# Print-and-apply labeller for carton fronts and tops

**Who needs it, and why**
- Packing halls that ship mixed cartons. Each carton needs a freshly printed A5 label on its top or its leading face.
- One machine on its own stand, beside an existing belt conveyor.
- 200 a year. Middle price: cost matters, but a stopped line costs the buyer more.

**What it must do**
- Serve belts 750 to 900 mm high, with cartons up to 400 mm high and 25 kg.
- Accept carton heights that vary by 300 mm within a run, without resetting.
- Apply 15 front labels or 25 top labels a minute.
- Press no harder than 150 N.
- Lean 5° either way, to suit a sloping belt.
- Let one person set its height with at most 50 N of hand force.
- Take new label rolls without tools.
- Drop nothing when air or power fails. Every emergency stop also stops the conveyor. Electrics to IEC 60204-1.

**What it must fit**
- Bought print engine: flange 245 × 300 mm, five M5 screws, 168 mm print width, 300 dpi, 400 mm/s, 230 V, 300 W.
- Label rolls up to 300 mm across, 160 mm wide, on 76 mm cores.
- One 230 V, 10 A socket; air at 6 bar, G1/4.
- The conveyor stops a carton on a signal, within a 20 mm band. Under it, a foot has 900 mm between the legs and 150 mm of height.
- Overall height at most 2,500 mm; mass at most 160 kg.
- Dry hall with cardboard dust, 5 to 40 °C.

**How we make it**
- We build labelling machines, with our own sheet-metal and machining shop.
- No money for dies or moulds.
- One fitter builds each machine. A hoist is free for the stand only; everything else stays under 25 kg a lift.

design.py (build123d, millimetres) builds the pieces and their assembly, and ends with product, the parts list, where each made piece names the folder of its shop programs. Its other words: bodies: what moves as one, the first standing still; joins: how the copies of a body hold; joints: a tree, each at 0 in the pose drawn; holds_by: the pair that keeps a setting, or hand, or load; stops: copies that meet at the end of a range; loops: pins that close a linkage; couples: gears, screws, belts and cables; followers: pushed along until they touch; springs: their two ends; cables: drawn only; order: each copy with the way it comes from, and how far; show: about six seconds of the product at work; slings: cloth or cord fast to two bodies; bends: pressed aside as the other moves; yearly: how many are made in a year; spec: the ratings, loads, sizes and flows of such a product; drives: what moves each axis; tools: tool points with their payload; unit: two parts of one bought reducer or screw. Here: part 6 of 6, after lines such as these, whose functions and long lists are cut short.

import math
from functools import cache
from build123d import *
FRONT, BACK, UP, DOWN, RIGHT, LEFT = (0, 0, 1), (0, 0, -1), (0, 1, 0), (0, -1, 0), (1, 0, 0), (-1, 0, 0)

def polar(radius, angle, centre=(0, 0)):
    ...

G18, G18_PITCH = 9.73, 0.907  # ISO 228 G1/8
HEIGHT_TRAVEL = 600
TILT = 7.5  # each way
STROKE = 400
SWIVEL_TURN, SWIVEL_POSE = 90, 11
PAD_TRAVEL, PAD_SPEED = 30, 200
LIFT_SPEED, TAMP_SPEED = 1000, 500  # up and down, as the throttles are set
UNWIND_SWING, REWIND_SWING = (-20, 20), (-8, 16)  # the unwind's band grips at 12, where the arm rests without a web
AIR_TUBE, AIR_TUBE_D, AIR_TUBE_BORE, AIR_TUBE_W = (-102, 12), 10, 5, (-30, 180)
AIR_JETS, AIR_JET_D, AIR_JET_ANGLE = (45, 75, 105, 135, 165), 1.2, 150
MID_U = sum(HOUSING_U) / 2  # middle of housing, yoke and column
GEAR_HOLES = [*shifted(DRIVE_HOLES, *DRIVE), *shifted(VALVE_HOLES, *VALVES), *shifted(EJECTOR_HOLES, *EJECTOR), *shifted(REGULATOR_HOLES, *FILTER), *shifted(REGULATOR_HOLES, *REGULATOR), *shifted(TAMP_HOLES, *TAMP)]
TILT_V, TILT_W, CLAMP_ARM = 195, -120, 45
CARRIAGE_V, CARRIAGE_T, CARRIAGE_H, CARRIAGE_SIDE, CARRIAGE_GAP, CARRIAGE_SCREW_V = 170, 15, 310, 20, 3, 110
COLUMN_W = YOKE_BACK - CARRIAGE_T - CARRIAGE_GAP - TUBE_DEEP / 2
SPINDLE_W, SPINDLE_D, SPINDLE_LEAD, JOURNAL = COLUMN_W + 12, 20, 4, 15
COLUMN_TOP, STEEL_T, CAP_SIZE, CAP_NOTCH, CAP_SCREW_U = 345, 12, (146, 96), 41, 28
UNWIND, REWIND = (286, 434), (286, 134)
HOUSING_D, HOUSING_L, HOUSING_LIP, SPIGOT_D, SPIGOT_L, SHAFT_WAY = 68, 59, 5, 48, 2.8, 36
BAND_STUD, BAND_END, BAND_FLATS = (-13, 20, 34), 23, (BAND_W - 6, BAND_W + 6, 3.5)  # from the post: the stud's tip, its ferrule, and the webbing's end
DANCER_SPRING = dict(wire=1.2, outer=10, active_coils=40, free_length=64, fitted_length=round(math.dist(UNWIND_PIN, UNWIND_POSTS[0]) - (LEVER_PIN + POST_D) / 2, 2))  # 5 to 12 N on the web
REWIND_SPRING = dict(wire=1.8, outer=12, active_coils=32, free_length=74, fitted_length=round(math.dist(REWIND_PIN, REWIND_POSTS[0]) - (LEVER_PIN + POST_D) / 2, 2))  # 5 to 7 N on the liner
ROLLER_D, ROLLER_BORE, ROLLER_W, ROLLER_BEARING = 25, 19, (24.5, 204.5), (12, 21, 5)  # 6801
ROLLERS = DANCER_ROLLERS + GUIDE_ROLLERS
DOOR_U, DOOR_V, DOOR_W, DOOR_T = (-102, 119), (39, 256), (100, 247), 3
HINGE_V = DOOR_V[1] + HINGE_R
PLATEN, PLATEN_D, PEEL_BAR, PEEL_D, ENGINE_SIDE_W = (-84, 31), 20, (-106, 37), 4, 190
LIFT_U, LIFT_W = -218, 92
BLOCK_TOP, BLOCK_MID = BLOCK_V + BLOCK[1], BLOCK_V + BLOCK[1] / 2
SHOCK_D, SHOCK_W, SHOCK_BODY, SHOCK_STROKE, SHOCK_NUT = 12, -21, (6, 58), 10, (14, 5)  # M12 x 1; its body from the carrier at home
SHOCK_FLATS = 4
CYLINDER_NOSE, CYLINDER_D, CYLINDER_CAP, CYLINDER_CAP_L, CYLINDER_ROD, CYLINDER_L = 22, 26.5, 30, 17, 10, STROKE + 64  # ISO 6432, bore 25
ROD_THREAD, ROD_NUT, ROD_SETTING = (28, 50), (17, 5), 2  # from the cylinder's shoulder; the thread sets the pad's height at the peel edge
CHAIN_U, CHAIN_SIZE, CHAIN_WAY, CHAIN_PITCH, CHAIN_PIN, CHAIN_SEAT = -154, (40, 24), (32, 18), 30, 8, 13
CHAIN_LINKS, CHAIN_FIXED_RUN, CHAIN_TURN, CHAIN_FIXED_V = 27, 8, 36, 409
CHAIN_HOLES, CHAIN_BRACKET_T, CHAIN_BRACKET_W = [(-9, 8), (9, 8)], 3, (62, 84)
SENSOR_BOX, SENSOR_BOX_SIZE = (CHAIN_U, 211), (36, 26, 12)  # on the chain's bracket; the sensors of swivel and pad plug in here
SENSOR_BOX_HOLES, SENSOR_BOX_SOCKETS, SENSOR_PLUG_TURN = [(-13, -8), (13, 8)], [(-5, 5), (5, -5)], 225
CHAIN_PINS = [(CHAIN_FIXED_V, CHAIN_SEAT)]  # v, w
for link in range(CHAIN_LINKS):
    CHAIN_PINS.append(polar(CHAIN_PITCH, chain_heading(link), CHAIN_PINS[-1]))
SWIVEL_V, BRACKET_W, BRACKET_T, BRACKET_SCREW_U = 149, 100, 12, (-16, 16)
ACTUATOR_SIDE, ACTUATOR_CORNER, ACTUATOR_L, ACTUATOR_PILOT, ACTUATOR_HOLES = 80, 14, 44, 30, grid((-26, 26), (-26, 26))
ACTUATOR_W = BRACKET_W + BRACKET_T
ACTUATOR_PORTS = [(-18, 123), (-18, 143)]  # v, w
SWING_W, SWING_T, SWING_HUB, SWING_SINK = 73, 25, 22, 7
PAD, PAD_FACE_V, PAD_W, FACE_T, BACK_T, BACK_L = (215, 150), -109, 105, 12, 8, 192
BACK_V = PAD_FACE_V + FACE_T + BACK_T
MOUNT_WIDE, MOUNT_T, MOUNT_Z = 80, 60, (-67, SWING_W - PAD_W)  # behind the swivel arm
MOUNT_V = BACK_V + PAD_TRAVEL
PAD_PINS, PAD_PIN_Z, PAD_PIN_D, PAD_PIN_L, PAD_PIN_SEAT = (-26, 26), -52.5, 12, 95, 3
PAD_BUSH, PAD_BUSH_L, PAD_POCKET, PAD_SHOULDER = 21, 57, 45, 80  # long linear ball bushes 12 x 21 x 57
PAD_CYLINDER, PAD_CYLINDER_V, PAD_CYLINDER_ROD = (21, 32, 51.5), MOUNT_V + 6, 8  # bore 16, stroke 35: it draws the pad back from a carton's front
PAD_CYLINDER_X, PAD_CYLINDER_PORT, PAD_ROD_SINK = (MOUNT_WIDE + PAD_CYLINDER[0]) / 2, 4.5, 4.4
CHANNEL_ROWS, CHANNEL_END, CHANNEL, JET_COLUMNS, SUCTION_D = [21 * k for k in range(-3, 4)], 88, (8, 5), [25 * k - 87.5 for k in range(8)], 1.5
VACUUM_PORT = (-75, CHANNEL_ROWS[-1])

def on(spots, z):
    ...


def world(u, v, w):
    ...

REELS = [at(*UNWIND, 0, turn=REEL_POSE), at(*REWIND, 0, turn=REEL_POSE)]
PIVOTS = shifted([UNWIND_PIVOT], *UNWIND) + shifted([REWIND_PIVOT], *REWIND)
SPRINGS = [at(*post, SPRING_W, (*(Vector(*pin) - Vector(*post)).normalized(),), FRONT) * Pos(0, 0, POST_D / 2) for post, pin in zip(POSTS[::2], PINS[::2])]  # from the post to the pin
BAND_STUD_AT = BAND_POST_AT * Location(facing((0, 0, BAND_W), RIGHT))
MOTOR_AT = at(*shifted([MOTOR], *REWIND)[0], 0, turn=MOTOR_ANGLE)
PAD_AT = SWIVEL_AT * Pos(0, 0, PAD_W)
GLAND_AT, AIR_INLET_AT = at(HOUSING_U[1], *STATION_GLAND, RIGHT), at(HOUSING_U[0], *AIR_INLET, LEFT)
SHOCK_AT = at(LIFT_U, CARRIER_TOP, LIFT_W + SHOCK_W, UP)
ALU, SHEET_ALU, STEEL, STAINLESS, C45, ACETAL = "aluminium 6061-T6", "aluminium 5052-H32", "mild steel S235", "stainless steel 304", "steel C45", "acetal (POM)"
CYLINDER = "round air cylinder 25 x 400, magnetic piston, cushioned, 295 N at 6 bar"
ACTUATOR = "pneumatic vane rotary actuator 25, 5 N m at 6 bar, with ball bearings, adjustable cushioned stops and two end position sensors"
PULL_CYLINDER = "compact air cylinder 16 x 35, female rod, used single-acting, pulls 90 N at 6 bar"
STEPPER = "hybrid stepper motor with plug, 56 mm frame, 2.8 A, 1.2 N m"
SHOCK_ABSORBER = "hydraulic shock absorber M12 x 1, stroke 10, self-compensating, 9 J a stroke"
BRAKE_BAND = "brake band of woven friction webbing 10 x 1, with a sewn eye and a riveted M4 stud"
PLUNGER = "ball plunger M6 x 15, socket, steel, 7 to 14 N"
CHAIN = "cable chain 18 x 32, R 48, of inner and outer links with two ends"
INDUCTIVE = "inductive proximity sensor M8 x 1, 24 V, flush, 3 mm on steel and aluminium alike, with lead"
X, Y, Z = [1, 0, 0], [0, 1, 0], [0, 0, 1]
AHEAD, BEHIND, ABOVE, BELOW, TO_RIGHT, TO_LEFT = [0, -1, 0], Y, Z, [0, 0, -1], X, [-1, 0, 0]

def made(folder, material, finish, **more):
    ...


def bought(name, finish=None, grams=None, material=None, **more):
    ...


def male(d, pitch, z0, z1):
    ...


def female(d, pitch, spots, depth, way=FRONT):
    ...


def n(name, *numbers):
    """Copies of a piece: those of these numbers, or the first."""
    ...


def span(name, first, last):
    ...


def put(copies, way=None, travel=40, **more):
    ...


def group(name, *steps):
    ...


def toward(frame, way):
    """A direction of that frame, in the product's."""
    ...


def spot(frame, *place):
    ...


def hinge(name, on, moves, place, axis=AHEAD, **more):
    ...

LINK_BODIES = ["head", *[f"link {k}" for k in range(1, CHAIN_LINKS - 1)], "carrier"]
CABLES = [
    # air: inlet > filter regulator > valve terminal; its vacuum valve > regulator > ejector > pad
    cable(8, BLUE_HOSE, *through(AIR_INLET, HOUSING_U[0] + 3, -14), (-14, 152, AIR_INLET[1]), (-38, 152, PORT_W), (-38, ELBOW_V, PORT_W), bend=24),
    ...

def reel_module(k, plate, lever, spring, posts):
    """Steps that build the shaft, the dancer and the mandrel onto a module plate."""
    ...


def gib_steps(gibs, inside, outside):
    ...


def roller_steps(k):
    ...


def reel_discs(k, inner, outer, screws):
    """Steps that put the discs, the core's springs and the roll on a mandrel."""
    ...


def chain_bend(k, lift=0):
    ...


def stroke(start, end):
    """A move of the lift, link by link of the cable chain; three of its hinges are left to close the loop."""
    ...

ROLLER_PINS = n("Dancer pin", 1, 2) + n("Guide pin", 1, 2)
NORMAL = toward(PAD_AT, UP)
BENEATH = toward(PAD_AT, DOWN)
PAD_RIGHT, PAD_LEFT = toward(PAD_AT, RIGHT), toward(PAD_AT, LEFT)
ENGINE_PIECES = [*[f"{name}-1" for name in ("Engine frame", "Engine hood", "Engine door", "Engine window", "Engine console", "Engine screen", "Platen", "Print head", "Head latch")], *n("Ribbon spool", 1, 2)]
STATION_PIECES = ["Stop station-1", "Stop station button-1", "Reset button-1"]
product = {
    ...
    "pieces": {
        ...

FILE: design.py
        "Mandrel": made("mandrel", ALU, "aluminium"),
        "Mandrel set screw": bought("ISO4026 M6x10"),
        "Core ring": made("core_ring", ALU, "aluminium"),
        "Core spring": made("core_spring", "stainless spring steel 301", "stainless steel", flexible=True),
        "Core spring screw": bought("ISO7380 M4x10"),
        "Ring set screw": bought("ISO4026 M6x16"),
        "Ball plunger": bought(PLUNGER, "blackened steel", 2.53, "mild steel", threads=[male(6, 1, -15, 0)]),
        "Plunger ball": bought(PLUNGER, "hardened steel", 0.175, "hardened steel"),
        "Unwind disc": made("unwind_disc", "PC", "#dddde6 plastic"),
        "Rewind inner disc": made("rewind_inner_disc", "PC", "clear"),
        "Rewind outer disc": made("rewind_outer_disc", "PC", "#dddde6 plastic"),
        "Disc screw": bought("ISO7380 M4x12"),
        "Hub grip": made("hub_grip", ACETAL, "black plastic"),
        "Grip screw": bought("ISO4762 M4x20", finish="blackened steel"),
        "Brake drum": made("brake_drum", C45, "bright steel"),
        "Drum set screw": bought("ISO4026 M4x8"),
        "Brake band": bought(BRAKE_BAND, "brown fabric", 3, "fabric"),
        "Band stud": bought(BRAKE_BAND, "zinc steel", 7, "steel", threads=[male(4, 0.7, *BAND_STUD[:2])]),
        "Band nut": bought("ISO4032 M4"),
        "Band post": made("band_post", ALU, "aluminium"),
        "Motor plate": made("motor_plate", STEEL, "zinc steel"),
        "Motor plate washer": bought("ISO7089 M5"),
        "Motor plate screw": bought("ISO4762 M5x12"),
        "Rewind stepper": bought(STEPPER, "black paint", 640, "laminated steel"),
        "Rewind stepper shaft": bought(STEPPER, "ground steel", 70, "steel"),
        "Motor screw": bought("ISO4762 M5x10"),
        "Reel pulley": bought("timing pulley HTD 3M, 48 teeth, 9 mm belt, bore 10", "aluminium", 60, "aluminium 6061", threads=[female(5, 0.8, [(13, 0, -3.75)], 8, RIGHT)]),
        "Reel pulley set screw": bought("ISO4026 M5x8"),
        "Motor pulley": bought("timing pulley HTD 3M, 16 teeth, 9 mm belt, bore 6.35", "aluminium", 8, "aluminium 6061", threads=[female(3, 0.5, [(7.5, 0, -3.75)], 4.3, RIGHT)]),
        "Motor pulley set screw": bought("ISO4026 M3x4"),
        "Timing belt": bought("timing belt HTD 3M, 3 mm pitch, 9 wide, endless, 246 long, 82 teeth", "black rubber", 5, "rubber", flexible=True),
        "Dancer sensor": bought(INDUCTIVE, "nickel", 12, "brass", threads=[male(8, 1, 0, 24.5)]),
        "Dancer sensor nut": bought("sensor lock nut M8 x 1", "nickel", 2, "brass", threads=[female(8, 1, [(0, 0, 4)], 4)]),
        "Cover post": made("cover_post", ALU, "aluminium"),
        "Post screw": bought("ISO4762 M5x25"),
        "Unwind wall": made("unwind_wall", STAINLESS, "stainless steel"),
        "Rewind wall": made("rewind_wall", STAINLESS, "stainless steel"),
        "Reel wall screw": bought("ISO7380 M4x10"),
        "Unwind cover": made("unwind_cover", STAINLESS, "stainless steel"),
        "Rewind cover": made("rewind_cover", STAINLESS, "stainless steel"),
        "Reel cover screw": bought("ISO7380 M5x10"),
        "Sensor spacer": bought("aluminium round spacer M3 x 20, plain, outside 6", "aluminium", 1.09, "aluminium"),
        "Low-label sensor": bought("photoelectric sensor with background suppression, set from 20 to 150 mm, 24 V, 32 x 18 x 10, with lead", "#8c2f2a plastic", 15, "ABS"),
        "Sensor screw": bought("ISO4762 M3x35"),
        "Pivot housing": made("pivot_housing", ALU, "aluminium"),
        "Pivot bush": bought("flanged plain bush 10 x 12 x 10, flange 18, plastic", "dark grey plastic", 0.7, "acetal (POM)"),
        "Pivot shaft": made("pivot_shaft", C45, "bright steel"),
        "Unwind arm": made("unwind_arm", ALU, "aluminium"),
        "Rewind arm": made("rewind_arm", ALU, "aluminium"),
        "Dancer lever": made("dancer_lever", ALU, "aluminium"),
        "Rewind lever": made("rewind_lever", ALU, "aluminium"),
        "Lever set screw": bought("ISO4026 M4x6"),
        "Spring anchor pin": bought("grooved pin with a neck, DIN 1469, 6 x 20", "bright steel", 4.2, "free-cutting steel 11SMnPb30"),
        "Band pin": bought("half-length grooved pin, ISO 8745, 6 x 35", "bright steel", 7.7, "free-cutting steel 11SMnPb30"),
        "Dancer spring": made("dancer_spring", "spring steel", "bright steel"),
        "Rewind spring": made("rewind_spring", "spring steel", "bright steel"),
        "Dancer stop screw": bought("ISO4762 M6x10"),
        "Dancer pin": made("dancer_pin", C45, "bright steel"),
        "Guide pin": made("guide_pin", C45, "bright steel"),
        "Pin screw": bought("ISO4762 M6x20"),
        "Roller": made("roller", ALU, "aluminium"),
        "Roller bearing outer": bought("BEARING 6801"),
        "Roller bearing inner": bought("BEARING 6801"),
        "Roller circlip": bought("shaft circlip DIN 471 12 x 1, groove 11.5 x 1.1", "blackened steel", 0.5, "spring steel"),
        "Adapter plate": made("adapter_plate", ALU, "aluminium"),
        "Applicator cheek": made("applicator_cheek", ALU, "aluminium"),
        "Adapter screw": bought("ISO10642 M6x20"),
        "Applicator cheek screw": bought("ISO10642 M6x25"),
        "Guide block": made("guide_block", ALU, "aluminium"),
        "Block dowel": bought("ISO2338 6x20"),
        "Block screw": bought("ISO4762 M6x25"),
        "Ball bush": bought("self-aligning heavy-duty linear ball bush 16 x 26 x 36, sealed, 2200 N", "black plastic", 30, "bearing steel 100Cr6 in a PA cage"),
        "Bush spacer": made("bush_spacer", ALU, "aluminium"),
        "Bush retainer": made("bush_retainer", SHEET_ALU, "aluminium"),
        "Retainer screw": bought("ISO7380 M4x10"),
        "Shock absorber": bought(SHOCK_ABSORBER, "blackened steel", 32, "steel", threads=[male(SHOCK_D, 1, SHOCK_BODY[0] + SHOCK_FLATS, SHOCK_BODY[1])]),
        "Shock absorber plunger": bought(SHOCK_ABSORBER, "hardened steel", 6, "steel"),
        "Shock absorber nut": bought("lock nut M12 x 1", "blackened steel", 2.5, "steel", threads=[female(SHOCK_D, 1, [(0, 0, SHOCK_NUT[1])], SHOCK_NUT[1])]),
        "Guard tube": made("guard_tube", ALU, "aluminium"),
        "Guard cap": bought("ribbed tube end plug 25 x 1.5, vented", "dark grey plastic", 6, "LDPE"),
        "Lift cylinder": bought(CYLINDER, "aluminium", 360, "stainless steel 304 and aluminium", threads=[male(CYLINDER_NOSE, 1.5, -22, 0), female(G18, G18_PITCH, [(CYLINDER_CAP / 2, 0, z) for z in (CYLINDER_CAP_L / 2, CYLINDER_L - CYLINDER_CAP_L / 2)], 6.5, RIGHT)]),
        "Lift cylinder rod": bought(CYLINDER, "chrome", 325, "stainless steel", threads=[male(CYLINDER_ROD, 1.25, -ROD_THREAD[1], -ROD_THREAD[0])]),
        "Cylinder set screw": bought("set screw M6 x 16 with a brass tip", "blackened steel", 2.8, "steel", threads=[male(6, 1, -16, 0)]),
        "Rod nut": bought("piston rod nut M10 x 1.25", "zinc steel", 7, "steel", threads=[female(CYLINDER_ROD, 1.25, [(0, 0, ROD_NUT[1])], ROD_NUT[1])]),
        "Lift check valve": bought("pilot-operated check valve with one-way throttle and manual release G1/8, 6 mm tube, 4 mm pilot, 10 bar", "black plastic", 32, "brass and PBT", threads=[male(G18, G18_PITCH, -6, 0)]),
        "Throttle elbow": bought("push-in elbow with one-way throttle G1/8, 6 mm tube, 10 bar", "black plastic", 16, "brass and PBT", threads=[male(G18, G18_PITCH, -6, 0)]),
        "Reed switch": bought("cylinder reed switch 24 V with lead", "black plastic", 10, "PA6"),
        "Switch band": bought("steel band 6 x 0.6 for a cylinder switch", "stainless steel", 2.5, "stainless steel 304", flexible=True),
        "Cable tie": bought("cable tie 140 x 3.6", "black plastic", 0.6, "PA6", flexible=True),
        "Lead tie": bought("cable tie 140 x 3.6, cut short", "black plastic", 0.2, "PA6", flexible=True),
        "Guide rod": made("guide_rod", "hardened shaft steel", "ground steel"),
        "Rod coupling": made("rod_coupling", "aluminium 7075-T6", "aluminium"),
        "Carrier": made("carrier", ALU, "aluminium"),
        "Rod screw": bought("ISO4762 M8x20"),
        "Chain bracket": made("chain_bracket", SHEET_ALU, "aluminium"),
        "Chain bracket screw": bought("ISO7380 M5x12"),
        "Sensor box": bought("passive sensor distributor, two M8 sockets of 4 pins, with a 5-core chain lead, 24 V", "black plastic", 18, "PA6", threads=[female(8, 1, on(SENSOR_BOX_SOCKETS, SENSOR_BOX_SIZE[2]), 7)]),
        "Sensor box screw": bought("ISO4762 M3x20"),
        "Sensor box nut": bought("ISO4032 M3"),
        "Sensor plug": bought("moulded M8 plug on a sensor lead, 4 pins, angled", "black plastic", 5, "PA6", threads=[male(8, 1, -6, 0)]),
        "Chain end": bought(CHAIN, "black plastic", 14, "PA6-GF30", threads=[female(4, 0.7, on(CHAIN_HOLES, -CHAIN_SEAT), 4, BACK)]),
        "Inner chain link": bought(CHAIN, "black plastic", 9, "PA6-GF30"),
        "Outer chain link": bought(CHAIN, "black plastic", 9, "PA6-GF30"),
        "Chain end screw": bought("ISO7380 M4x8"),
        "Chain anchor screw": bought("ISO4762 M4x14"),
        "Swivel bracket": made("swivel_bracket", ALU, "aluminium"),
        "Swivel bearing outer": bought("BEARING 6903"),
        "Swivel bearing inner": bought("BEARING 6903"),
        "Bracket screw": bought("ISO4762 M6x25"),
        "Swivel actuator": bought(ACTUATOR, "aluminium", 520, "aluminium", threads=[female(6, 1, on(ACTUATOR_HOLES, 0), 14, BACK), female(G18, G18_PITCH, [(ACTUATOR_SIDE / 2, v, w - ACTUATOR_W) for v, w in ACTUATOR_PORTS], 6.5, RIGHT)]),
        "Swivel actuator cap": bought(ACTUATOR, "black plastic", 60, "PA6-GF30"),
        "Swivel actuator shaft": bought(ACTUATOR, "ground steel", 140, "steel", threads=[female(5, 0.8, [(0, 0, SWING_W + SWING_SINK + 0.3 - ACTUATOR_W)], 13, BACK)]),
        "Actuator screw": bought("ISO10642 M6x25"),
        "Swivel arm": made("swivel_arm", ALU, "aluminium"),
        "Arm washer": bought("large or penny washer M5, 20 x 1.2, zinc steel", "zinc steel", 2.7, "steel"),
        "Arm screw": bought("ISO4762 M5x12"),
        "Pad mount": made("pad_mount", ALU, "black paint"),
        "Mount screw": bought("ISO4762 M6x25"),
        "Pad bush": bought("linear ball bush 12 x 21 x 57, long, 657 N", "ground steel", 80, "bearing steel 100Cr6"),
        "Pad retainer": made("pad_retainer", STAINLESS, "stainless steel"),
        "Pad retainer screw": bought("ISO7380 M4x10"),
        "Pad sensor": bought(INDUCTIVE, "nickel", 12, "brass", threads=[male(8, 1, 0, 24.5)]),
        "Pad sensor nut": bought("sensor lock nut M8 x 1", "nickel", 2, "brass", threads=[female(8, 1, [(0, 0, 4)], 4)]),
        "Pad spring": made("pad_spring", "spring steel", "bright steel"),
        "Pad shoulder screw": bought("shoulder screw 8 x 80, M6, ISO 7379, 12.9", "blackened steel", 39, "alloy steel 42CrMo4", threads=[male(6, 1, -11, 0)]),
        "Pad cylinder": bought(PULL_CYLINDER, "aluminium", 70, "aluminium", threads=[female(5, 0.8, [(PAD_CYLINDER[0] / 2, 0, PAD_CYLINDER_PORT)], 4, RIGHT)]),
        "Pad cylinder rod": bought(PULL_CYLINDER, "chrome", 22, "stainless steel", threads=[female(4, 0.7, [(0, 0, BACK_V - PAD_CYLINDER_V)], 8, BACK)]),
        "Pad cylinder screw": bought("ISO4762 M4x30"),
        "Pad cylinder elbow": bought("push-in elbow M5, 4 mm tube, 10 bar", "black plastic", 4, "brass and PBT", threads=[male(5, 0.8, -3.5, 0)]),
        "Pad rod screw": bought("ISO4762 M4x10"),
        "Pad pin": made("pad_pin", "hardened shaft steel", "ground steel"),
        "Pad pin screw": bought("ISO10642 M6x16"),
        "Pad back": made("pad_back", ALU, "#4f8f8c paint"),
        "Pad face": made("pad_face", "HDPE", "#127a68 plastic"),
        "Pad screw": bought("ISO10642 M4x20"),
        "Vacuum elbow": bought("low push-in elbow G1/8 for 8 mm vacuum hose", "black plastic", 15, "brass and PBT", threads=[male(G18, G18_PITCH, -6, 0)]),
        "Label roll": bought("roll of A5 labels on a 76 mm core", "white paper", 3400, "paper", prop=True),
        "Liner roll": bought("wound liner on a 76 mm core", "#cfc77e paper", 2200, "paper", prop=True),
        "Label web": bought("label web, 152 wide", "#d8d494 paper", 35, "paper", prop=True, flexible=True),
    },
    "bodies": {
        "stand": ["Foot cross tube-1", *n("Foot rail", 1, 2), "Foot pad-1", *span("Foot lug", 1, 4), *span("Tube plug", 1, 4), *span("Levelling foot", 1, 4), *span("Foot nut", 1, 4),
            *n("Column tube", 1, 2), "Column web-1", "Column flange-1", "Column cap-1", *span("Column washer", 1, 4), *span("Column bolt", 1, 4), *n("Spindle bush", 1, 2),
            "Spindle housing-1", *n("Spindle housing screw", 1, 2), "Thrust bearing seat-1", *n("Height stop screw", 1, 2), *STATION_PIECES],
        "spindle": ["Spindle-1", "Thrust bearing washer-1", "Handwheel-1", "Handwheel washer-1", "Handwheel nut-1"],
        "carriage": ["Spindle nut-1", "Nut block-1", *span("Nut screw", 1, 4), "Clamping lever-1", "Carriage front-1", "Carriage back-1", *n("Carriage side", 1, 2), *span("Slide strip", 1, 6), *span("Gib plate", 1, 4),
            *span("Gib screw", 1, 8), *span("Gib nut", 1, 8), *span("Nut block screw", 1, 4), *span("Carriage screw", 1, 8), "Yoke-1", *span("Yoke washer", 1, 4), *span("Yoke bolt", 1, 4)],
        "head": [*span("Tilt plate washer", 1, 4), *span("Tilt washer", 1, 4), *span("Tilt bolt", 1, 4), *n("Yoke shim", 1, 2),
            "Base plate-1", *n("Yoke cheek", 1, 2), *span("Cheek screw", 1, 6), "Socket panel-1", *span("Socket panel screw", 1, 4),
            *span("Socket", 1, 7), "Stop socket-1", "Line socket-1", *span("Socket nut", 1, 9), "Station gland-1", "Station gland nut-1",
            *n("Angled plug", 1, 2), *n("Straight plug", 1, 2), "Stop loop plug-1", "Air tube-1", "Air tube plug-1", "Air tube set screw-1", "Air tube union-1",
            "Left wall-1", "Right wall-1", *span("Clinch nut", 1, 22), *span("Wall screw", 1, 6), "Housing floor-1", "Housing cover-1", "Cable hood-1", *span("Cover screw", 1, 14),
            "Service door-1", *span("Service screw", 1, 4), "Tamp regulator-1", "Engine contactor-1", "Engine mains plug-1", "Engine signal plug-1", *n("Display lamp", 1, 2),
            "Connection box-1", "Connection lid-1", *span("Box screw", 1, 4), *n("Box grommet", 1, 2), "Lead grommet-1", *span("Grommet", 1, 5), "Mains inlet-1", *n("Inlet screw", 1, 2),
            *n("Inlet nut", 1, 2), "Air inlet-1", "Air inlet nut-1", "Emergency stop button-1", "Stop button nut-1", "Equipment panel-1", "Panel shim-1", *span("Panel screw", 1, 4), "Power supply-1",
            "Partition-1", *span("Partition screw", 1, 3), "Pilot branch-1", *n("Rail standoff", 1, 2), *n("Rail standoff screw", 1, 2), "Mains rail-1", *n("Rail nut", 1, 2), "Control terminals-1",
            "Stepper drive-1", "Valve terminal-1", "Vacuum ejector-1", "Filter regulator-1", "Vacuum regulator-1", *span("Equipment screw", 1, len(GEAR_HOLES)), "DIN rail-1",
            *span("Rail screw", 1, 4), "Safety relay-1", "Mains terminals-1", *span("Lock washer", 1, 3), *span("Earth tag", 1, 3), *n("Earth screw", 1, 2), "Earth stud-1", "Earth nut-1",
            *span("Standoff", 1, 6), "Control board-1", *span("Board screw", 1, 6), "Engine frame-1", "Engine hood-1", "Engine console-1", "Engine screen-1", "Print head-1", "Head latch-1",
            *n("Ribbon spool", 1, 2), *span("Engine screw", 1, 5), "Display case-1", *n("Display screw", 1, 2), "Display gland-1", "LCD module-1", "LCD screen-1", *span("LCD screw", 1, 4),
            "Display front-1", *span("Key", 1, 5), *span("Key nut", 1, 5), *span("Display front screw", 1, 4), "Unwind plate-1", "Rewind plate-1", *span("Module screw", 1, 8),
            *n("Bearing housing", 1, 2), *span("Housing screw", 1, 8), *span("Reel bearing outer", 1, 4), *n("Bearing spacer", 1, 2), "Brake band-1", "Band stud-1", *n("Band nut", 1, 2), "Band post-1", "Motor plate-1",
            *span("Motor plate washer", 1, 4), *span("Motor plate screw", 1, 4), "Rewind stepper-1", *span("Motor screw", 1, 4), "Timing belt-1", "Dancer sensor-1", "Dancer sensor nut-1",
            *span("Cover post", 1, 3), *span("Post screw", 1, 4), "Unwind wall-1", "Rewind wall-1", *span("Reel wall screw", 1, 4), "Unwind cover-1", "Rewind cover-1",
            *span("Reel cover screw", 1, 4), *n("Sensor spacer", 1, 2), "Low-label sensor-1", *n("Sensor screw", 1, 2), *n("Pivot housing", 1, 2), *span("Pivot bush", 1, 4), "Dancer spring-1", "Rewind spring-1",
            *span("Dancer stop screw", 1, 4), *n("Guide pin", 1, 2), *n("Pin screw", 3, 4), *span("Roller bearing inner", 5, 8), *n("Roller circlip", 3, 4), "Adapter plate-1",
            "Applicator cheek-1", *span("Adapter screw", 1, 4), *span("Applicator cheek screw", 1, 3), "Guide block-1", *n("Block dowel", 1, 2), *span("Block screw", 1, 4),
            *span("Ball bush", 1, 4), *n("Bush spacer", 1, 2), "Bush retainer-1", *span("Retainer screw", 1, 4), *n("Guard tube", 1, 2), *n("Guard cap", 1, 2), "Lift cylinder-1",
            "Shock absorber-1", "Shock absorber nut-1", *span("Lead tie", 1, 3),
            "Cylinder set screw-1", *n("Lift check valve", 1, 2), *n("Reed switch", 1, 2), *n("Switch band", 1, 2), "Cable tie-1", "Chain end-1", *n("Chain anchor screw", 1, 2), "Label web-1"],
        "carrier": [*n("Lock washer", 4, 5), "Lift cylinder rod-1", "Rod nut-1", *n("Throttle elbow", 1, 2), *n("Guide rod", 1, 2), "Rod coupling-1", "Carrier-1", *span("Rod screw", 1, 3),
            "Chain bracket-1", *n("Chain bracket screw", 1, 2), "Chain end-2", *n("Chain end screw", 1, 2), "Swivel bracket-1", *n("Bracket screw", 1, 2), "Swivel actuator-1",
            "Swivel bearing outer-1", "Swivel actuator cap-1", *span("Actuator screw", 1, 4), "Sensor box-1", *n("Sensor box screw", 1, 2), *n("Sensor box nut", 1, 2), *n("Sensor plug", 1, 2)],
        "absorber plunger": ["Shock absorber plunger-1"],
        "door": ["Engine door-1", "Engine window-1"],
        "platen": ["Platen-1"],
        "unwind reel": [*n("Reel bearing inner", 1, 2), "Reel shaft-1", "Reel circlip-1", "Mandrel-1", *n("Mandrel set screw", 1, 2), *n("Core ring", 1, 2, 5), *span("Core spring", 1, 3),
            *span("Core spring screw", 1, 3), *n("Ring set screw", 1, 3), "Ball plunger-1", "Plunger ball-1", *n("Unwind disc", 1, 2), *span("Disc screw", 1, 3), "Hub grip-1", *span("Grip screw", 1, 3), "Brake drum-1",
            "Drum set screw-1", "Label roll-1"],
        "rewind reel": [*n("Reel bearing inner", 3, 4), "Reel shaft-2", "Reel circlip-2", "Mandrel-2", *n("Mandrel set screw", 3, 4), *n("Core ring", 3, 4, 6), *span("Core spring", 4, 6),
            *span("Core spring screw", 4, 6), *n("Ring set screw", 2, 4), "Ball plunger-2", "Plunger ball-2", "Rewind inner disc-1", "Rewind outer disc-1", *span("Disc screw", 4, 9), "Reel pulley-1", "Reel pulley set screw-1",
            "Liner roll-1"],
        "motor rotor": ["Rewind stepper shaft-1", "Motor pulley-1", "Motor pulley set screw-1"],
        "unwind dancer": ["Pivot shaft-1", "Unwind arm-1", "Dancer lever-1", "Lever set screw-1", "Spring anchor pin-1", "Band pin-1", "Dancer pin-1", "Pin screw-1",
            *n("Roller bearing inner", 1, 2), "Roller circlip-1"],
        "rewind dancer": ["Pivot shaft-2", "Rewind arm-1", "Rewind lever-1", "Lever set screw-2", "Spring anchor pin-2", "Dancer pin-2", "Pin screw-2", *n("Roller bearing inner", 3, 4),
            "Roller circlip-2"],
        "roller 1": ["Roller-1", *n("Roller bearing outer", 1, 2)],
        "roller 2": ["Roller-2", *n("Roller bearing outer", 3, 4)],
        "roller 3": ["Roller-3", *n("Roller bearing outer", 5, 6)],
        "roller 4": ["Roller-4", *n("Roller bearing outer", 7, 8)],
        "link 1": ["Inner chain link-1"],
        "link 3": ["Inner chain link-2"],
        "link 5": ["Inner chain link-3"],
        "link 7": ["Inner chain link-4"],
        "link 9": ["Inner chain link-5"],
        "link 11": ["Inner chain link-6"],
        "link 13": ["Inner chain link-7"],
        "link 15": ["Inner chain link-8"],
        "link 17": ["Inner chain link-9"],
        "link 19": ["Inner chain link-10"],
        "link 21": ["Inner chain link-11"],
        "link 23": ["Inner chain link-12"],
        "link 25": ["Inner chain link-13"],
        "link 2": ["Outer chain link-1"],
        "link 4": ["Outer chain link-2"],
        "link 6": ["Outer chain link-3"],
        "link 8": ["Outer chain link-4"],
        "link 10": ["Outer chain link-5"],
        "link 12": ["Outer chain link-6"],
        "link 14": ["Outer chain link-7"],
        "link 16": ["Outer chain link-8"],
        "link 18": ["Outer chain link-9"],
        "link 20": ["Outer chain link-10"],
        "link 22": ["Outer chain link-11"],
        "link 24": ["Outer chain link-12"],
        "swivel arm": ["Swivel actuator shaft-1", "Swivel bearing inner-1", "Swivel arm-1", "Arm washer-1", "Arm screw-1", "Pad mount-1", *n("Mount screw", 1, 2), *n("Pad bush", 1, 2), "Pad sensor-1",
            *n("Pad sensor nut", 1, 2), "Pad retainer-1", *n("Pad retainer screw", 1, 2), "Pad spring-1", "Pad cylinder-1", *n("Pad cylinder screw", 1, 2), "Pad cylinder elbow-1"],
        "pad": ["Pad shoulder screw-1", *n("Pad pin", 1, 2), *n("Pad pin screw", 1, 2), "Pad back-1", "Pad face-1", *span("Pad screw", 1, 8), "Vacuum elbow-1", "Pad cylinder rod-1", "Pad rod screw-1"],
    },
    "joins": [
        *[[a, b, "weld"] for a, b in [  # MAG fillets
            *[("Foot cross tube-1", rail) for rail in n("Foot rail", 1, 2)], ("Foot pad-1", "Foot cross tube-1"), *[(f"Foot lug-{k}", f"Foot rail-{(k + 1) // 2}") for k in (1, 2, 3, 4)],
            *[(tube, f"Column {other}-1") for tube in n("Column tube", 1, 2) for other in ("web", "flange", "cap")]]],
        ["Cable hood-1", "Housing cover-1", "weld"],  # TIG stitches
        *[[f"Tube plug-{k}", f"Foot rail-{(k + 1) // 2}", "press"] for k in (1, 2, 3, 4)],
        ["Spindle bush-1", "Column flange-1", "press"], ["Spindle bush-2", "Spindle housing-1", "press"],
        *[[f"Clinch nut-{k}", "Left wall-1" if k <= 5 else "Right wall-1" if k <= 10 else "Connection box-1" if k <= 18 else "Housing cover-1", "press"] for k in range(1, 23)],
        ["Air tube union-1", "Air tube-1", "press"], ["Pilot branch-1", "Valve terminal-1", "press"],  # the toothed collet of a push-in fitting holds it
        *[[unit, "DIN rail-1", "snap"] for unit in ("Safety relay-1", "Control terminals-1")], *[[unit, "Mains rail-1", "snap"] for unit in ("Power supply-1", "Engine contactor-1", "Mains terminals-1")],
        ["Swivel actuator cap-1", "Swivel actuator-1", "press"],
        *[[f"Engine {kind} plug-1", "Engine frame-1", "press"] for kind in ("mains", "signal")],
        *[[f"Display lamp-{k}", "Display front-1", "snap"] for k in (1, 2)],
        *[[f"Grommet-{k}", f"{sheet}-1", "snap"] for k, sheet in enumerate(("Right wall", "Rewind wall", "Housing cover", "Housing floor", "Partition"), 1)], *[[f"Box grommet-{k}", "Connection box-1", "snap"] for k in (1, 2)],
        *[[f"Reel circlip-{k}", f"Reel shaft-{k}", "snap"] for k in (1, 2)], *[[f"Plunger ball-{k}", f"Mandrel-{k}", "snap"] for k in (1, 2)],
        *[[f"Roller circlip-{k}", pin, "snap"] for k, pin in enumerate(ROLLER_PINS, 1)],
        *[[f"Reel bearing inner-{k}", f"Reel shaft-{(k + 1) // 2}", "press"] for k in (1, 2, 3, 4)],
        *[[f"Pivot bush-{k}", f"Pivot housing-{(k + 1) // 2}", "press"] for k in (1, 2, 3, 4)],
        ["Pivot housing-1", "Unwind plate-1", "press"], ["Pivot housing-2", "Rewind plate-1", "press"],
        ["Pivot shaft-1", "Unwind arm-1", "press"], ["Pivot shaft-2", "Rewind arm-1", "press"],
        ["Spring anchor pin-1", "Dancer lever-1", "press"], ["Spring anchor pin-2", "Rewind lever-1", "press"], ["Band pin-1", "Dancer lever-1", "press"],
        *[[f"Roller bearing outer-{k}", f"Roller-{(k + 1) // 2}", "press"] for k in range(1, 9)],
        *[[f"Block dowel-{k}", "Guide block-1", "press"] for k in (1, 2)],
        *[[f"Guard tube-{k}", "Guide block-1", "press"] for k in (1, 2)], *[[f"Guard cap-{k}", f"Guard tube-{k}", "press"] for k in (1, 2)],
        *[[f"Switch band-{k}", other, "tie"] for k in (1, 2) for other in (f"Reed switch-{k}", "Lift cylinder-1")], ["Cable tie-1", "Lift cylinder-1", "tie"],  # a small screw draws each band tight
        ["Swivel bearing inner-1", "Swivel actuator shaft-1", "press"],
    ],
    "joints": [
        {"name": "height", "type": "slide", "on": "stand", "moves": "carriage", "at": world(MID_U, CARRIAGE_V, COLUMN_W), "axis": Z, "range": [-HEIGHT_TRAVEL, 0], "holds_by": ["Spindle nut-1", "Spindle-1"]},
        hinge("handwheel", "stand", "spindle", world(MID_U, COLUMN_TOP, SPINDLE_W), Z),
        hinge("tilt", "carriage", "head", world(MID_U, TILT_V, TILT_W), X, range=[-TILT, TILT], holds_by=["Yoke shim-1", "Yoke-1"]),
        {"name": "lift", "type": "slide", "on": "head", "moves": "carrier", "at": world(LIFT_U, BLOCK_MID, LIFT_W), "axis": BELOW, "range": [0, STROKE]},
        {"name": "shock absorber", "type": "slide", "on": "head", "moves": "absorber plunger", "at": spot(SHOCK_AT, 0, 0, 20), "axis": BELOW, "range": [0, SHOCK_STROKE]},
        hinge("swivel", "carrier", "swivel arm", world(LIFT_U, SWIVEL_V, ACTUATOR_W), Y, range=[-SWIVEL_POSE, SWIVEL_TURN - SWIVEL_POSE]),
        {"name": "pad springing", "type": "slide", "on": "swivel arm", "moves": "pad", "at": spot(PAD_AT, 0, MOUNT_V + MOUNT_T / 2, PAD_PIN_Z), "axis": NORMAL, "range": [0, PAD_TRAVEL]},
        hinge("unwind", "head", "unwind reel", world(*UNWIND, 0)),
        hinge("rewind", "head", "rewind reel", world(*REWIND, 0)),
        hinge("rewind motor", "head", "motor rotor", spot(MOTOR_AT, 0, 0, -HOUSING_L)),
        hinge("unwind dancer", "head", "unwind dancer", world(*PIVOTS[0], 0), range=list(UNWIND_SWING), holds_by="load"),
        hinge("rewind dancer", "head", "rewind dancer", world(*PIVOTS[1], 0), range=list(REWIND_SWING), holds_by="load"),
        *[hinge(f"roller {k}", on, f"roller {k}", world(*ROLLERS[k - 1], sum(ROLLER_W) / 2)) for k, on in enumerate(("unwind dancer", "rewind dancer", "head", "head"), 1)],
        hinge("platen", "head", "platen", world(*PLATEN, 100)),
        hinge("engine door", "head", "door", world(0, HINGE_V, DOOR_W[0]), TO_LEFT, range=[0, 90], holds_by=["Engine door-1", "Engine hood-1"]),
        *[hinge(f"chain {k}", LINK_BODIES[k - 1], LINK_BODIES[k], world(CHAIN_U, *CHAIN_PINS[k]), X, range=[-2 - chain_bend(k), CHAIN_TURN + 3 - chain_bend(k)], limp=True) for k in range(1, CHAIN_LINKS - 1)],
    ],
    "loops": [{"between": LINK_BODIES[-2:], "at": world(CHAIN_U, *CHAIN_PINS[-2]), "axis": X}],
    "stops": [
        {"joint": "height", "at": 0, "between": ["Nut block-1", "Height stop screw-1"]}, {"joint": "height", "at": -HEIGHT_TRAVEL, "between": ["Spindle nut-1", "Height stop screw-2"]},
        *[{"joint": "tilt", "at": angle, "between": ["Tilt bolt-2", "Yoke-1"]} for angle in (-TILT, TILT)],
        *[{"joint": "lift", "at": end, "between": ["Lift cylinder rod-1", "Lift cylinder-1"]} for end in (0, STROKE)],
        {"joint": "pad springing", "at": 0, "between": ["Pad shoulder screw-1", "Pad mount-1"]}, {"joint": "pad springing", "at": PAD_TRAVEL, "between": ["Pad back-1", "Pad mount-1"]},
        *[{"joint": "unwind dancer", "at": angle, "between": ["Unwind arm-1", f"Dancer stop screw-{k}"]} for k, angle in enumerate(UNWIND_SWING, 1)],
        *[{"joint": "rewind dancer", "at": angle, "between": ["Rewind arm-1", f"Dancer stop screw-{k}"]} for k, angle in enumerate(REWIND_SWING, 3)],
        *[{"joint": "engine door", "at": angle, "between": ["Engine door-1", "Engine hood-1"]} for angle in (0, 90)],
    ],
    "followers": [{"joint": "shock absorber", "between": ["Shock absorber plunger-1", "Carrier-1"], "toward": 1}],
    "couples": [
        {"follows": "handwheel", "drive": "height", "ratio": -360 / SPINDLE_LEAD, "between": ["Spindle-1", "Spindle nut-1"], "unit": True},
        {"follows": "rewind motor", "drive": "rewind", "between": ["Motor pulley-1", "Reel pulley-1"], "belt": "Timing belt-1"},
    ],
    "drives": [
        {"joint": "lift", "by": ["Lift cylinder-1", "Lift cylinder rod-1"], "rated": 170, "peak": 247, "speed": LIFT_SPEED},  # upward at 6 bar; downward 74 N at the tamp regulator's 1.5 bar
        {"joint": "swivel", "by": ["Swivel actuator-1", "Swivel actuator shaft-1"], "rated": 3.5, "peak": 5, "speed": 300},
        {"joint": "pad springing", "by": ["Pad cylinder-1", "Pad cylinder rod-1"], "rated": 63, "peak": 90, "speed": PAD_SPEED},  # inward at 6 bar; vented, the pad stands out on its spring
        {"joint": "rewind", "by": ["Rewind stepper-1", "Rewind stepper shaft-1"], "rated": 1.8, "peak": 3, "speed": 750},
        {"joint": "platen", "by": ["Engine frame-1", "Platen-1"], "rated": 0.6, "peak": 1, "speed": 2300},
    ],
    "tools": [{"on": "Pad face-1", "at": spot(PAD_AT, 0, PAD_FACE_V, 10), "payload_kg": 0.005}],
    "springs": [
        *[{"copy": copy, "from": ["head", spot(place, 0, 0, 0)], "to": [body, spot(place, 0, 0, spring["fitted_length"])]}
          for copy, body, place, spring in zip(("Dancer spring-1", "Rewind spring-1"), ("unwind dancer", "rewind dancer"), SPRINGS, (DANCER_SPRING, REWIND_SPRING))],
        {"copy": "Pad spring-1", "from": ["swivel arm", spot(PAD_AT, 0, MOUNT_V + PAD_POCKET, PAD_PIN_Z)], "to": ["pad", spot(PAD_AT, 0, BACK_V, PAD_PIN_Z)]},
    ],
    "slings": [["Brake band-1", "head", "unwind dancer"]],
    "bends": [["Label web-1", copy] for copy in n("Roller", 1, 2) + n("Dancer pin", 1, 2) + n("Pin screw", 1, 2) + n("Roller bearing outer", 1, 3) + n("Roller bearing inner", 1, 3)],
    # Supply rails:
    #   230 V, 5 A: switched and fused inlet > mains terminals > power supply, all in the connection box, whose lid takes a key. Only the engine's sheathed cord leaves it.
    #   Earth: six of the eight PE clamps take one conductor each: inlet, connection box, equipment panel, base plate, engine and the bond of 0 V.
    #   230 V safe, 1.5 A: mains terminals > both poles of the contactor > print engine (300 W), with its platen and ribbon drives.
    #   24 V, 6.5 A: power supply > control terminals > control board (0.5 A, with all sensors) and safety relay.
    #   24 V safe, 4 A: safety relay > control terminals > stepper drive (2.8 A), contactor's coil (0.1 A) and, through the board, seven valve coils and two relays (0.3 A).
    #   5 V, 0.3 A: converter on the control board > controller, display with its lamps, and keys.
    # Stop circuit:
    #   Both channels of three stops lie in series over the control terminals: the station at the operator's place, the button in the left wall, and the line's own (stop socket, bridged where there is none).
    #   Any of them opens the safety relay. Its second and third contacts go out by the stop socket into the conveyor's stop circuit, so that the belt stops too.
    #   The dump valve then vents the valves and the pilot hoses: the two check valves shut in the air on both sides of the piston, and the carrier stays where it is.
    #   Only the station's reset button, in series with the contactor's mirror contact, closes the relay again.
    #   The pressure then rises slowly, and the check valves open on a cylinder that is still filled.
    # To the conveyor, two dry changeover contacts of 24 V 1 A on the line socket; both fall with a stop or without power:
    #   ready falls when labels, ribbon or vacuum fail or a stroke doesn't end; run falls at the product sensor, and closes again only with the lift at home.
    # Loads and inputs, each with a lead and a plug of its own on the board:
    #   rewind stepper: stepper drive, by step and direction. Platen: the engine's own driver, started by the board's optocoupler.
    #   lift, swivel, pad, vacuum, blow-off, air assist and dump valve: the valve terminal's lead.
    #   two reed switches (M12 sockets beside the lift), vacuum switch, low-label sensor, dancer sensor, two product sensors and lamp (M12 sockets in the right wall).
    #   swivel sensors and pad sensor: M8 plugs in the sensor box on the carrier, and its one lead through the chain. The pad's sensor reverses a stroke onto a top, and says that the pad is in.
    "cables": CABLES,
    # Screws and set screws go in with medium thread lock, which also seals the air tube's plug and the screws in the pad's back;
    # those that touch the polycarbonate discs have a nylon patch instead, and earth screws stay bare.
    "order": [
        group("foot", put("Foot cross tube-1"), put("Foot rail-1", TO_LEFT), put("Foot rail-2", TO_RIGHT), put("Foot pad-1", ABOVE), put(span("Foot lug", 1, 4), BELOW),
              put(n("Tube plug", 1, 3), BEHIND), put(n("Tube plug", 2, 4), AHEAD), put(span("Levelling foot", 1, 4), BELOW, 70), put(span("Foot nut", 1, 4), ABOVE)),
        put("@foot"),
        group("column", put("Column web-1"), put("Column tube-1", TO_LEFT), put("Column tube-2", TO_RIGHT), put("Column flange-1", BELOW), put("Column cap-1", ABOVE), put("Spindle bush-1", ABOVE, 20)),
        put("@column", ABOVE), put(span("Column washer", 1, 4), ABOVE), put(span("Column bolt", 1, 4), ABOVE),
        group("spindle set", put(["Spindle-1", "Spindle nut-1"]), put("Nut block-1", ABOVE, 160), put(span("Nut screw", 1, 4), BELOW, 30)),
        put("@spindle set", path=[[0, 0, 16], [0, -120, 0]]),
        group("spindle head", put("Spindle housing-1"), put("Spindle bush-2", BELOW, 20)),
        put("@spindle head", ABOVE, 80), put(n("Spindle housing screw", 1, 2), ABOVE), put(["Thrust bearing seat-1", "Thrust bearing washer-1"], ABOVE, 60),
        put("Handwheel-1", ABOVE, 60), put("Handwheel washer-1", ABOVE), put("Handwheel nut-1", ABOVE), put(n("Height stop screw", 1, 2), BEHIND),
        group("carriage front", put("Carriage front-1"), put(n("Slide strip", 1, 2), BEHIND)), put("@carriage front", AHEAD), put(span("Nut block screw", 1, 4), AHEAD),
        group("left side", put("Carriage side-1"), *gib_steps([3], TO_RIGHT, TO_LEFT)), put("@left side", TO_LEFT),
        group("right side", put("Carriage side-2"), *gib_steps([4], TO_LEFT, TO_RIGHT), put("Clamping lever-1", TO_RIGHT)), put("@right side", TO_RIGHT), put(span("Carriage screw", 1, 4), AHEAD),
        group("carriage back", put("Carriage back-1"), *gib_steps([1, 2], AHEAD, BEHIND)), put("@carriage back", BEHIND), put(span("Carriage screw", 5, 8), BEHIND),
        put("Yoke-1", AHEAD), put(span("Yoke washer", 1, 4), AHEAD), put(span("Yoke bolt", 1, 4), AHEAD),

        # The bare frame, which one person lifts, goes into the yoke; the head is built on it there
        group("socket panel", put("Socket panel-1"), put(span("Socket", 1, 4), AHEAD), put(span("Socket nut", 1, 4), BEHIND)),
        group("left wall", put("Left wall-1"), put(n("Clinch nut", 1, 2), AHEAD, 10), put("Clinch nut-3", BELOW, 10), put(n("Clinch nut", 4, 5), ABOVE, 10), put("Air inlet-1", TO_LEFT), put("Air inlet nut-1", TO_RIGHT, 20)),
        group("right wall", put("Right wall-1"), put(n("Clinch nut", 6, 7), AHEAD, 10), put("Clinch nut-8", BELOW, 10), put(n("Clinch nut", 9, 10), ABOVE, 10), put("Grommet-1", TO_LEFT, 30),
              put([*span("Socket", 5, 7), "Stop socket-1", "Line socket-1", "Station gland-1"], TO_RIGHT), put([*span("Socket nut", 5, 9), "Station gland nut-1"], TO_LEFT, 20)),
        group("adapter", put("Adapter plate-1"), put("Applicator cheek-1", AHEAD), put(span("Applicator cheek screw", 1, 3), BEHIND)),
        group("frame", put("Base plate-1"), put(n("Yoke cheek", 1, 2), BEHIND), put(span("Cheek screw", 1, 6), AHEAD),
              put("Lead grommet-1", AHEAD), put("Lock washer-2", BEHIND), put("Earth tag-2", BEHIND), put("Earth screw-2", BEHIND),
              put("@socket panel", BEHIND), put(span("Socket panel screw", 1, 4), BEHIND), put(n("Angled plug", 1, 2), AHEAD),
              put(n("Guide pin", 1, 2), AHEAD), put(n("Pin screw", 3, 4), BEHIND), *roller_steps(3), *roller_steps(4),
              put("Air tube-1", AHEAD, 60), put("Air tube plug-1", AHEAD, 10), put("Air tube set screw-1", BELOW, 10), put("Air tube union-1", BEHIND),
              put("@left wall", BEHIND), put("@right wall", BEHIND), put(span("Wall screw", 1, 3), path=[[0, 20, 0], [40, 0, 0], [0, 300, 0]]), put(span("Wall screw", 4, 6), path=[[0, 20, 0], [-40, 0, 0], [0, 300, 0]]),
              put("@adapter", AHEAD), put(span("Adapter screw", 1, 4), AHEAD)),
        put("@frame", AHEAD, 300),
        put(n("Yoke shim", 1, 2), ABOVE, 100), *[put(n(name, *pair), way) for name in ("Tilt plate washer", "Tilt washer", "Tilt bolt") for pair, way in (((1, 2), TO_LEFT), ((3, 4), TO_RIGHT))],
        group("connection box", put("Connection box-1"), put(span("Clinch nut", 11, 14), TO_RIGHT, 10), put(n("Clinch nut", 15, 16), ABOVE, 10), put(n("Clinch nut", 17, 18), BELOW, 10),
              put("Earth stud-1", BELOW), put("Lock washer-3", ABOVE), put("Earth tag-3", ABOVE), put("Earth nut-1", ABOVE),
              put("Mains rail-1", BEHIND, 130), put(n("Rail screw", 3, 4), AHEAD), put(n("Rail nut", 1, 2), BEHIND, 130)),
        put("@connection box", TO_RIGHT), put(span("Box screw", 1, 4), path=[[-40, 0, 0], [0, 200, 0]]), put(n("Box grommet", 1, 2), TO_LEFT, 30),
        put(["Power supply-1", "Engine contactor-1", "Mains terminals-1"], BEHIND, 130), put("Mains inlet-1", TO_RIGHT, 50), put(n("Inlet screw", 1, 2), TO_RIGHT), put(n("Inlet nut", 1, 2), path=[[-45, 0, 0], [0, 80, 0]]),

        group("band stud", put("Band stud-1"), put("Band nut-1", toward(BAND_STUD_AT, BACK), 25)),

        group("unwind module", *reel_module(1, "Unwind plate-1", "Dancer lever-1", "Dancer spring-1", ["Cover post-1", "Band post-1"]), put("@band stud", toward(BAND_STUD_AT, FRONT), 20), put("Brake drum-1", BEHIND), put("Drum set screw-1", toward(REELS[0], RIGHT), 10),
              put("Brake band-1", in_place="threaded"), put("Band nut-2", toward(BAND_STUD_AT, BACK), 15),
              put(n("Sensor spacer", 1, 2), AHEAD), put("Low-label sensor-1", AHEAD), put(n("Sensor screw", 1, 2), AHEAD), put("Unwind wall-1", TO_LEFT), put(n("Reel wall screw", 1, 2), BEHIND, 110),
              put("Unwind cover-1", TO_RIGHT, 150), put(n("Reel cover screw", 1, 2), BEHIND)),
        put("@unwind module", TO_RIGHT, 200), put(span("Module screw", 1, 4), AHEAD),
        group("rewind drive", put("Motor plate-1"), put(["Rewind stepper-1", "Rewind stepper shaft-1"], AHEAD), put(span("Motor screw", 1, 4), AHEAD, 70), put("Dancer sensor-1", BEHIND), put("Dancer sensor nut-1", BEHIND),
              put("Motor pulley-1", BEHIND), put("Motor pulley set screw-1", toward(MOTOR_AT, RIGHT), 8)),
        group("rewind wall", put("Rewind wall-1"), put("Grommet-2", TO_LEFT, 10)),
        group("rewind module", *reel_module(2, "Rewind plate-1", "Rewind lever-1", "Rewind spring-1", n("Cover post", 2, 3)), put("@rewind wall", TO_LEFT), put(n("Reel wall screw", 3, 4), BEHIND, 110),
              put("@rewind drive", BEHIND, 100), put(span("Motor plate washer", 1, 4), BEHIND), put(span("Motor plate screw", 1, 4), BEHIND),
              put("Reel pulley-1", BEHIND), put("Reel pulley set screw-1", toward(REELS[1], RIGHT), 10), put("Timing belt-1", in_place="wound"), put("Rewind cover-1", TO_RIGHT, 150), put(n("Reel cover screw", 3, 4), BEHIND)),
        put("@rewind module", TO_RIGHT, 200), put(span("Module screw", 5, 8), AHEAD),

        put(ENGINE_PIECES, AHEAD, 400), put(n("Engine screw", 1, 2, 3, 4), AHEAD, 260), put("Engine screw-5", path=[[0, -22, 0], [8, 0, 0], [0, -240, 0]]),
        put("Display case-1", AHEAD), put(n("Display screw", 1, 2), AHEAD), put("Display gland-1", BELOW, 10), put(["LCD module-1", "LCD screen-1"], AHEAD), put(span("LCD screw", 1, 4), AHEAD),
        group("display front", put("Display front-1"), put(span("Key", 1, 5), AHEAD), put(span("Key nut", 1, 5), BEHIND), put(n("Display lamp", 1, 2), AHEAD, 15)), put("@display front", AHEAD), put(span("Display front screw", 1, 4), AHEAD),

        group("chain bracket", put("Chain bracket-1"), put("Sensor box-1", AHEAD), put(n("Sensor box screw", 1, 2), AHEAD), put(n("Sensor box nut", 1, 2), BEHIND, 10)),
        group("swivel head", put("Carrier-1"), put("Swivel bracket-1", BELOW), put(n("Bracket screw", 1, 2), ABOVE), put(["Swivel bearing outer-1", "Swivel bearing inner-1"], AHEAD, 60),
              put("@chain bracket", TO_RIGHT), put(n("Chain bracket screw", 1, 2), TO_RIGHT), put(n("Guide rod", 1, 2), ABOVE), put(n("Rod screw", 1, 2), BELOW)),
        group("pad", put("Pad back-1"), put(n("Pad pin", 1, 2), NORMAL), put(n("Pad pin screw", 1, 2), BENEATH), put(["Pad cylinder-1", "Pad cylinder rod-1"], NORMAL), put("Pad rod screw-1", BENEATH),
              put("Pad face-1", BENEATH), put(span("Pad screw", 1, 8), BENEATH), put("Vacuum elbow-1", NORMAL, 10)),
        group("pad sensor", put("Pad retainer-1"), put("Pad sensor-1", PAD_RIGHT), put("Pad sensor nut-1", PAD_LEFT, 15), put("Pad sensor nut-2", PAD_RIGHT, 25)),
        group("sprung pad", put("Pad mount-1"), put(n("Pad bush", 1, 2), NORMAL, 70), put("@pad sensor", NORMAL), put(n("Pad retainer screw", 1, 2), NORMAL),
              put("Pad spring-1", BENEATH, 60), put("@pad", BENEATH, 100), put("Pad shoulder screw-1", NORMAL, 110), put(n("Pad cylinder screw", 1, 2), PAD_RIGHT), put("Pad cylinder elbow-1", PAD_RIGHT, 10)),
        group("applicator", put("Guide block-1"), put(n("Block dowel", 1, 2), TO_LEFT), put(n("Ball bush", 1, 2), BELOW, 100), put(n("Bush spacer", 1, 2), BELOW, 70), put(n("Ball bush", 3, 4), BELOW, 50),
              put("Bush retainer-1", BELOW), put(span("Retainer screw", 1, 4), BELOW), put(["Shock absorber-1", "Shock absorber plunger-1"], BELOW, 45), put("Shock absorber nut-1", BELOW),
              put(n("Guard tube", 1, 2), ABOVE), put(n("Guard cap", 1, 2), ABOVE),
              put(["Lift cylinder-1", "Lift cylinder rod-1"], ABOVE, 70), put("Cylinder set screw-1", TO_RIGHT, 20), put(n("Lift check valve", 1, 2), TO_RIGHT, 10), put(n("Reed switch", 1, 2), TO_LEFT), put(n("Switch band", 1, 2) + n("Cable tie"), in_place="tied"),
              put("Rod nut-1", BELOW, 100), put("Rod coupling-1", BELOW, 100), put("@swivel head", BELOW, 570), put("Rod screw-3", BELOW),
              put(["Swivel actuator-1", "Swivel actuator cap-1", "Swivel actuator shaft-1"], AHEAD, 100), put(span("Actuator screw", 1, 4), BEHIND), put(n("Throttle elbow", 1, 2), TO_RIGHT, 10),
              put("Swivel arm-1", BEHIND, 80), put("Arm washer-1", BEHIND, 15), put("Arm screw-1", BEHIND, 25), put("@sprung pad", BENEATH, 100), put(n("Mount screw", 1, 2), AHEAD, 130)),
        put("@applicator", path=[[11, 0, 0], [0, -300, 0]]), put(span("Block screw", 1, 4), TO_LEFT), put(span("Lead tie", 1, 3), in_place="tied"),
        put(n("Chain end", 1, 2) + span("Inner chain link", 1, CHAIN_LINKS // 2) + span("Outer chain link", 1, CHAIN_LINKS // 2 - 1), ABOVE, 600), put(n("Chain anchor screw", 1, 2), BEHIND), put(n("Lock washer", 4, 5), AHEAD), put(n("Chain end screw", 1, 2), AHEAD),
        put(n("Sensor plug", 1, 2), AHEAD, 15),

        group("partition", put("Partition-1"), put("Grommet-5", TO_LEFT, 10)),
        group("valves", put("Valve terminal-1"), put("Pilot branch-1", ABOVE, 20)),
        group("equipment", put("Equipment panel-1"), put(n("Rail standoff", 1, 2), AHEAD), put(n("Rail standoff screw", 1, 2), BEHIND), put("DIN rail-1", AHEAD), put(n("Rail screw", 1, 2), AHEAD),
              put("@valves", BEHIND), put([f"{name}-1" for name in ("Stepper drive", "Vacuum ejector", "Filter regulator", "Vacuum regulator", "Tamp regulator", "Lock washer")], BEHIND), put("Earth tag-1", BEHIND),
              put(span("Equipment screw", 1, len(GEAR_HOLES)) + n("Earth screw"), BEHIND, 70), put(["Safety relay-1", "Control terminals-1"], BEHIND, 130),
              put(span("Standoff", 1, 6), BEHIND), put("Control board-1", BEHIND), put(span("Board screw", 1, 6), BEHIND), put("@partition", BEHIND, 100), put(span("Partition screw", 1, 3), BEHIND, 100)),
        put("@equipment", ABOVE, 450), put(n("Panel screw", 1, 2), TO_LEFT), put("Panel shim-1", ABOVE, 450), put(n("Panel screw", 3, 4), TO_RIGHT), put(["Engine mains plug-1", "Engine signal plug-1"], BEHIND, 140),
        put("Emergency stop button-1", TO_LEFT, 60), put("Stop button nut-1", TO_RIGHT, 50), put(n("Straight plug", 1, 2) + n("Stop loop plug"), TO_RIGHT, 15),
        put("Connection lid-1", BEHIND), put(n("Cover screw", 11, 12), BELOW, 20), put(n("Cover screw", 13, 14), ABOVE, 20),
        group("floor", put("Housing floor-1"), put("Grommet-4", BELOW, 10)), put("@floor", BELOW), put(n("Cover screw", 4, 5, 9, 10), BELOW),
        group("cover", put("Housing cover-1"), put(span("Clinch nut", 19, 22), AHEAD, 10), put("Cable hood-1", BEHIND), put("Grommet-3", ABOVE, 10)),
        put("@cover", ABOVE, 480), put(n("Cover screw", 1, 2, 6, 7), BEHIND), put(n("Cover screw", 3, 8), ABOVE), put("Service door-1", BEHIND, 30), put(span("Service screw", 1, 4), BEHIND, 20),

        *reel_discs(1, "Unwind disc-1", "Unwind disc-2", [put("Hub grip-1", AHEAD), put(span("Grip screw", 1, 3), AHEAD), put(["Ball plunger-1", "Plunger ball-1"], toward(REELS[0], RIGHT), 20)]),
        *reel_discs(2, "Rewind inner disc-1", "Rewind outer disc-1", [put(span("Disc screw", 7, 9), AHEAD), put(["Ball plunger-2", "Plunger ball-2"], toward(REELS[1], RIGHT), 20)]),
        put("Label web-1", in_place="threaded"), put(STATION_PIECES, ABOVE),
    ],
    "show": [
        {"move": {"swivel": -SWIVEL_POSE}, "seconds": 0.3},
        {"move": {"platen": 1200, "unwind": -130, "rewind": -145, "unwind dancer": -5, "rewind dancer": -4}, "seconds": 0.7, "steady": True},  # prints a label onto the pad
        {"move": {"swivel": SWIVEL_TURN - SWIVEL_POSE, "pad springing": PAD_TRAVEL, "unwind dancer": 0, "rewind dancer": 0}, "seconds": 0.5},
        *stroke(0, STROKE),  # the conveyor stops the carton 5 to 25 short of the pad, which is drawn in
        {"move": {"pad springing": PAD_TRAVEL / 2}, "seconds": 0.15},  # its spring presses the label on the carton's front
        {"move": {"pad springing": PAD_TRAVEL}, "seconds": 0.15},
        *stroke(STROKE, 0),  # at home, the conveyor runs on
        {"move": {"swivel": -SWIVEL_POSE, "pad springing": 0}, "seconds": 0.5},
        {"move": {"platen": 2400, "unwind": -260, "rewind": -290, "unwind dancer": -5, "rewind dancer": -4}, "seconds": 0.7, "steady": True},
        {"move": {"unwind dancer": 0, "rewind dancer": 0}, "seconds": 0.2},
        *stroke(0, 240),  # down onto the carton's top
        {"move": {"pad springing": 20}, "seconds": 0.15},
        {"move": {"pad springing": 0}, "seconds": 0.1},
        *stroke(240, 0),
        {"move": {"swivel": 0}, "seconds": 0.3},
    ],
    # The load on the pad is the cylinder's full push, should the tamp regulator fail, with the weight of what it moves; in use it is 130 N at most.
    "spec": {"grams": 135000, "volts": 230, "watts": 450, "loads": [{"on": "Pad face-1", "newtons": 350, "way": NORMAL, "at": spot(PAD_AT, 0, PAD_FACE_V, 10)}],
             "flows": [{"of": "air", "bar": 6, "in": spot(AIR_INLET_AT, 0, 0, 12), "out": spot(AIR_INLET_AT, 0, 0, -16), "bore": 5},
                       {"of": "air", "bar": 0.5, "in": spot(PAD_AT, VACUUM_PORT[0], BACK_V - BACK_T + 1, VACUUM_PORT[1]), "out": spot(PAD_AT, JET_COLUMNS[-1], PAD_FACE_V + 1, 0), "bore": 1},
                       {"of": "air", "bar": 2, "in": world(*AIR_TUBE, AIR_TUBE_W[0] + 2), "out": world(*polar(AIR_TUBE_D / 2 - 0.5, AIR_JET_ANGLE, AIR_TUBE), AIR_JETS[-1]), "bore": 1}]},
}
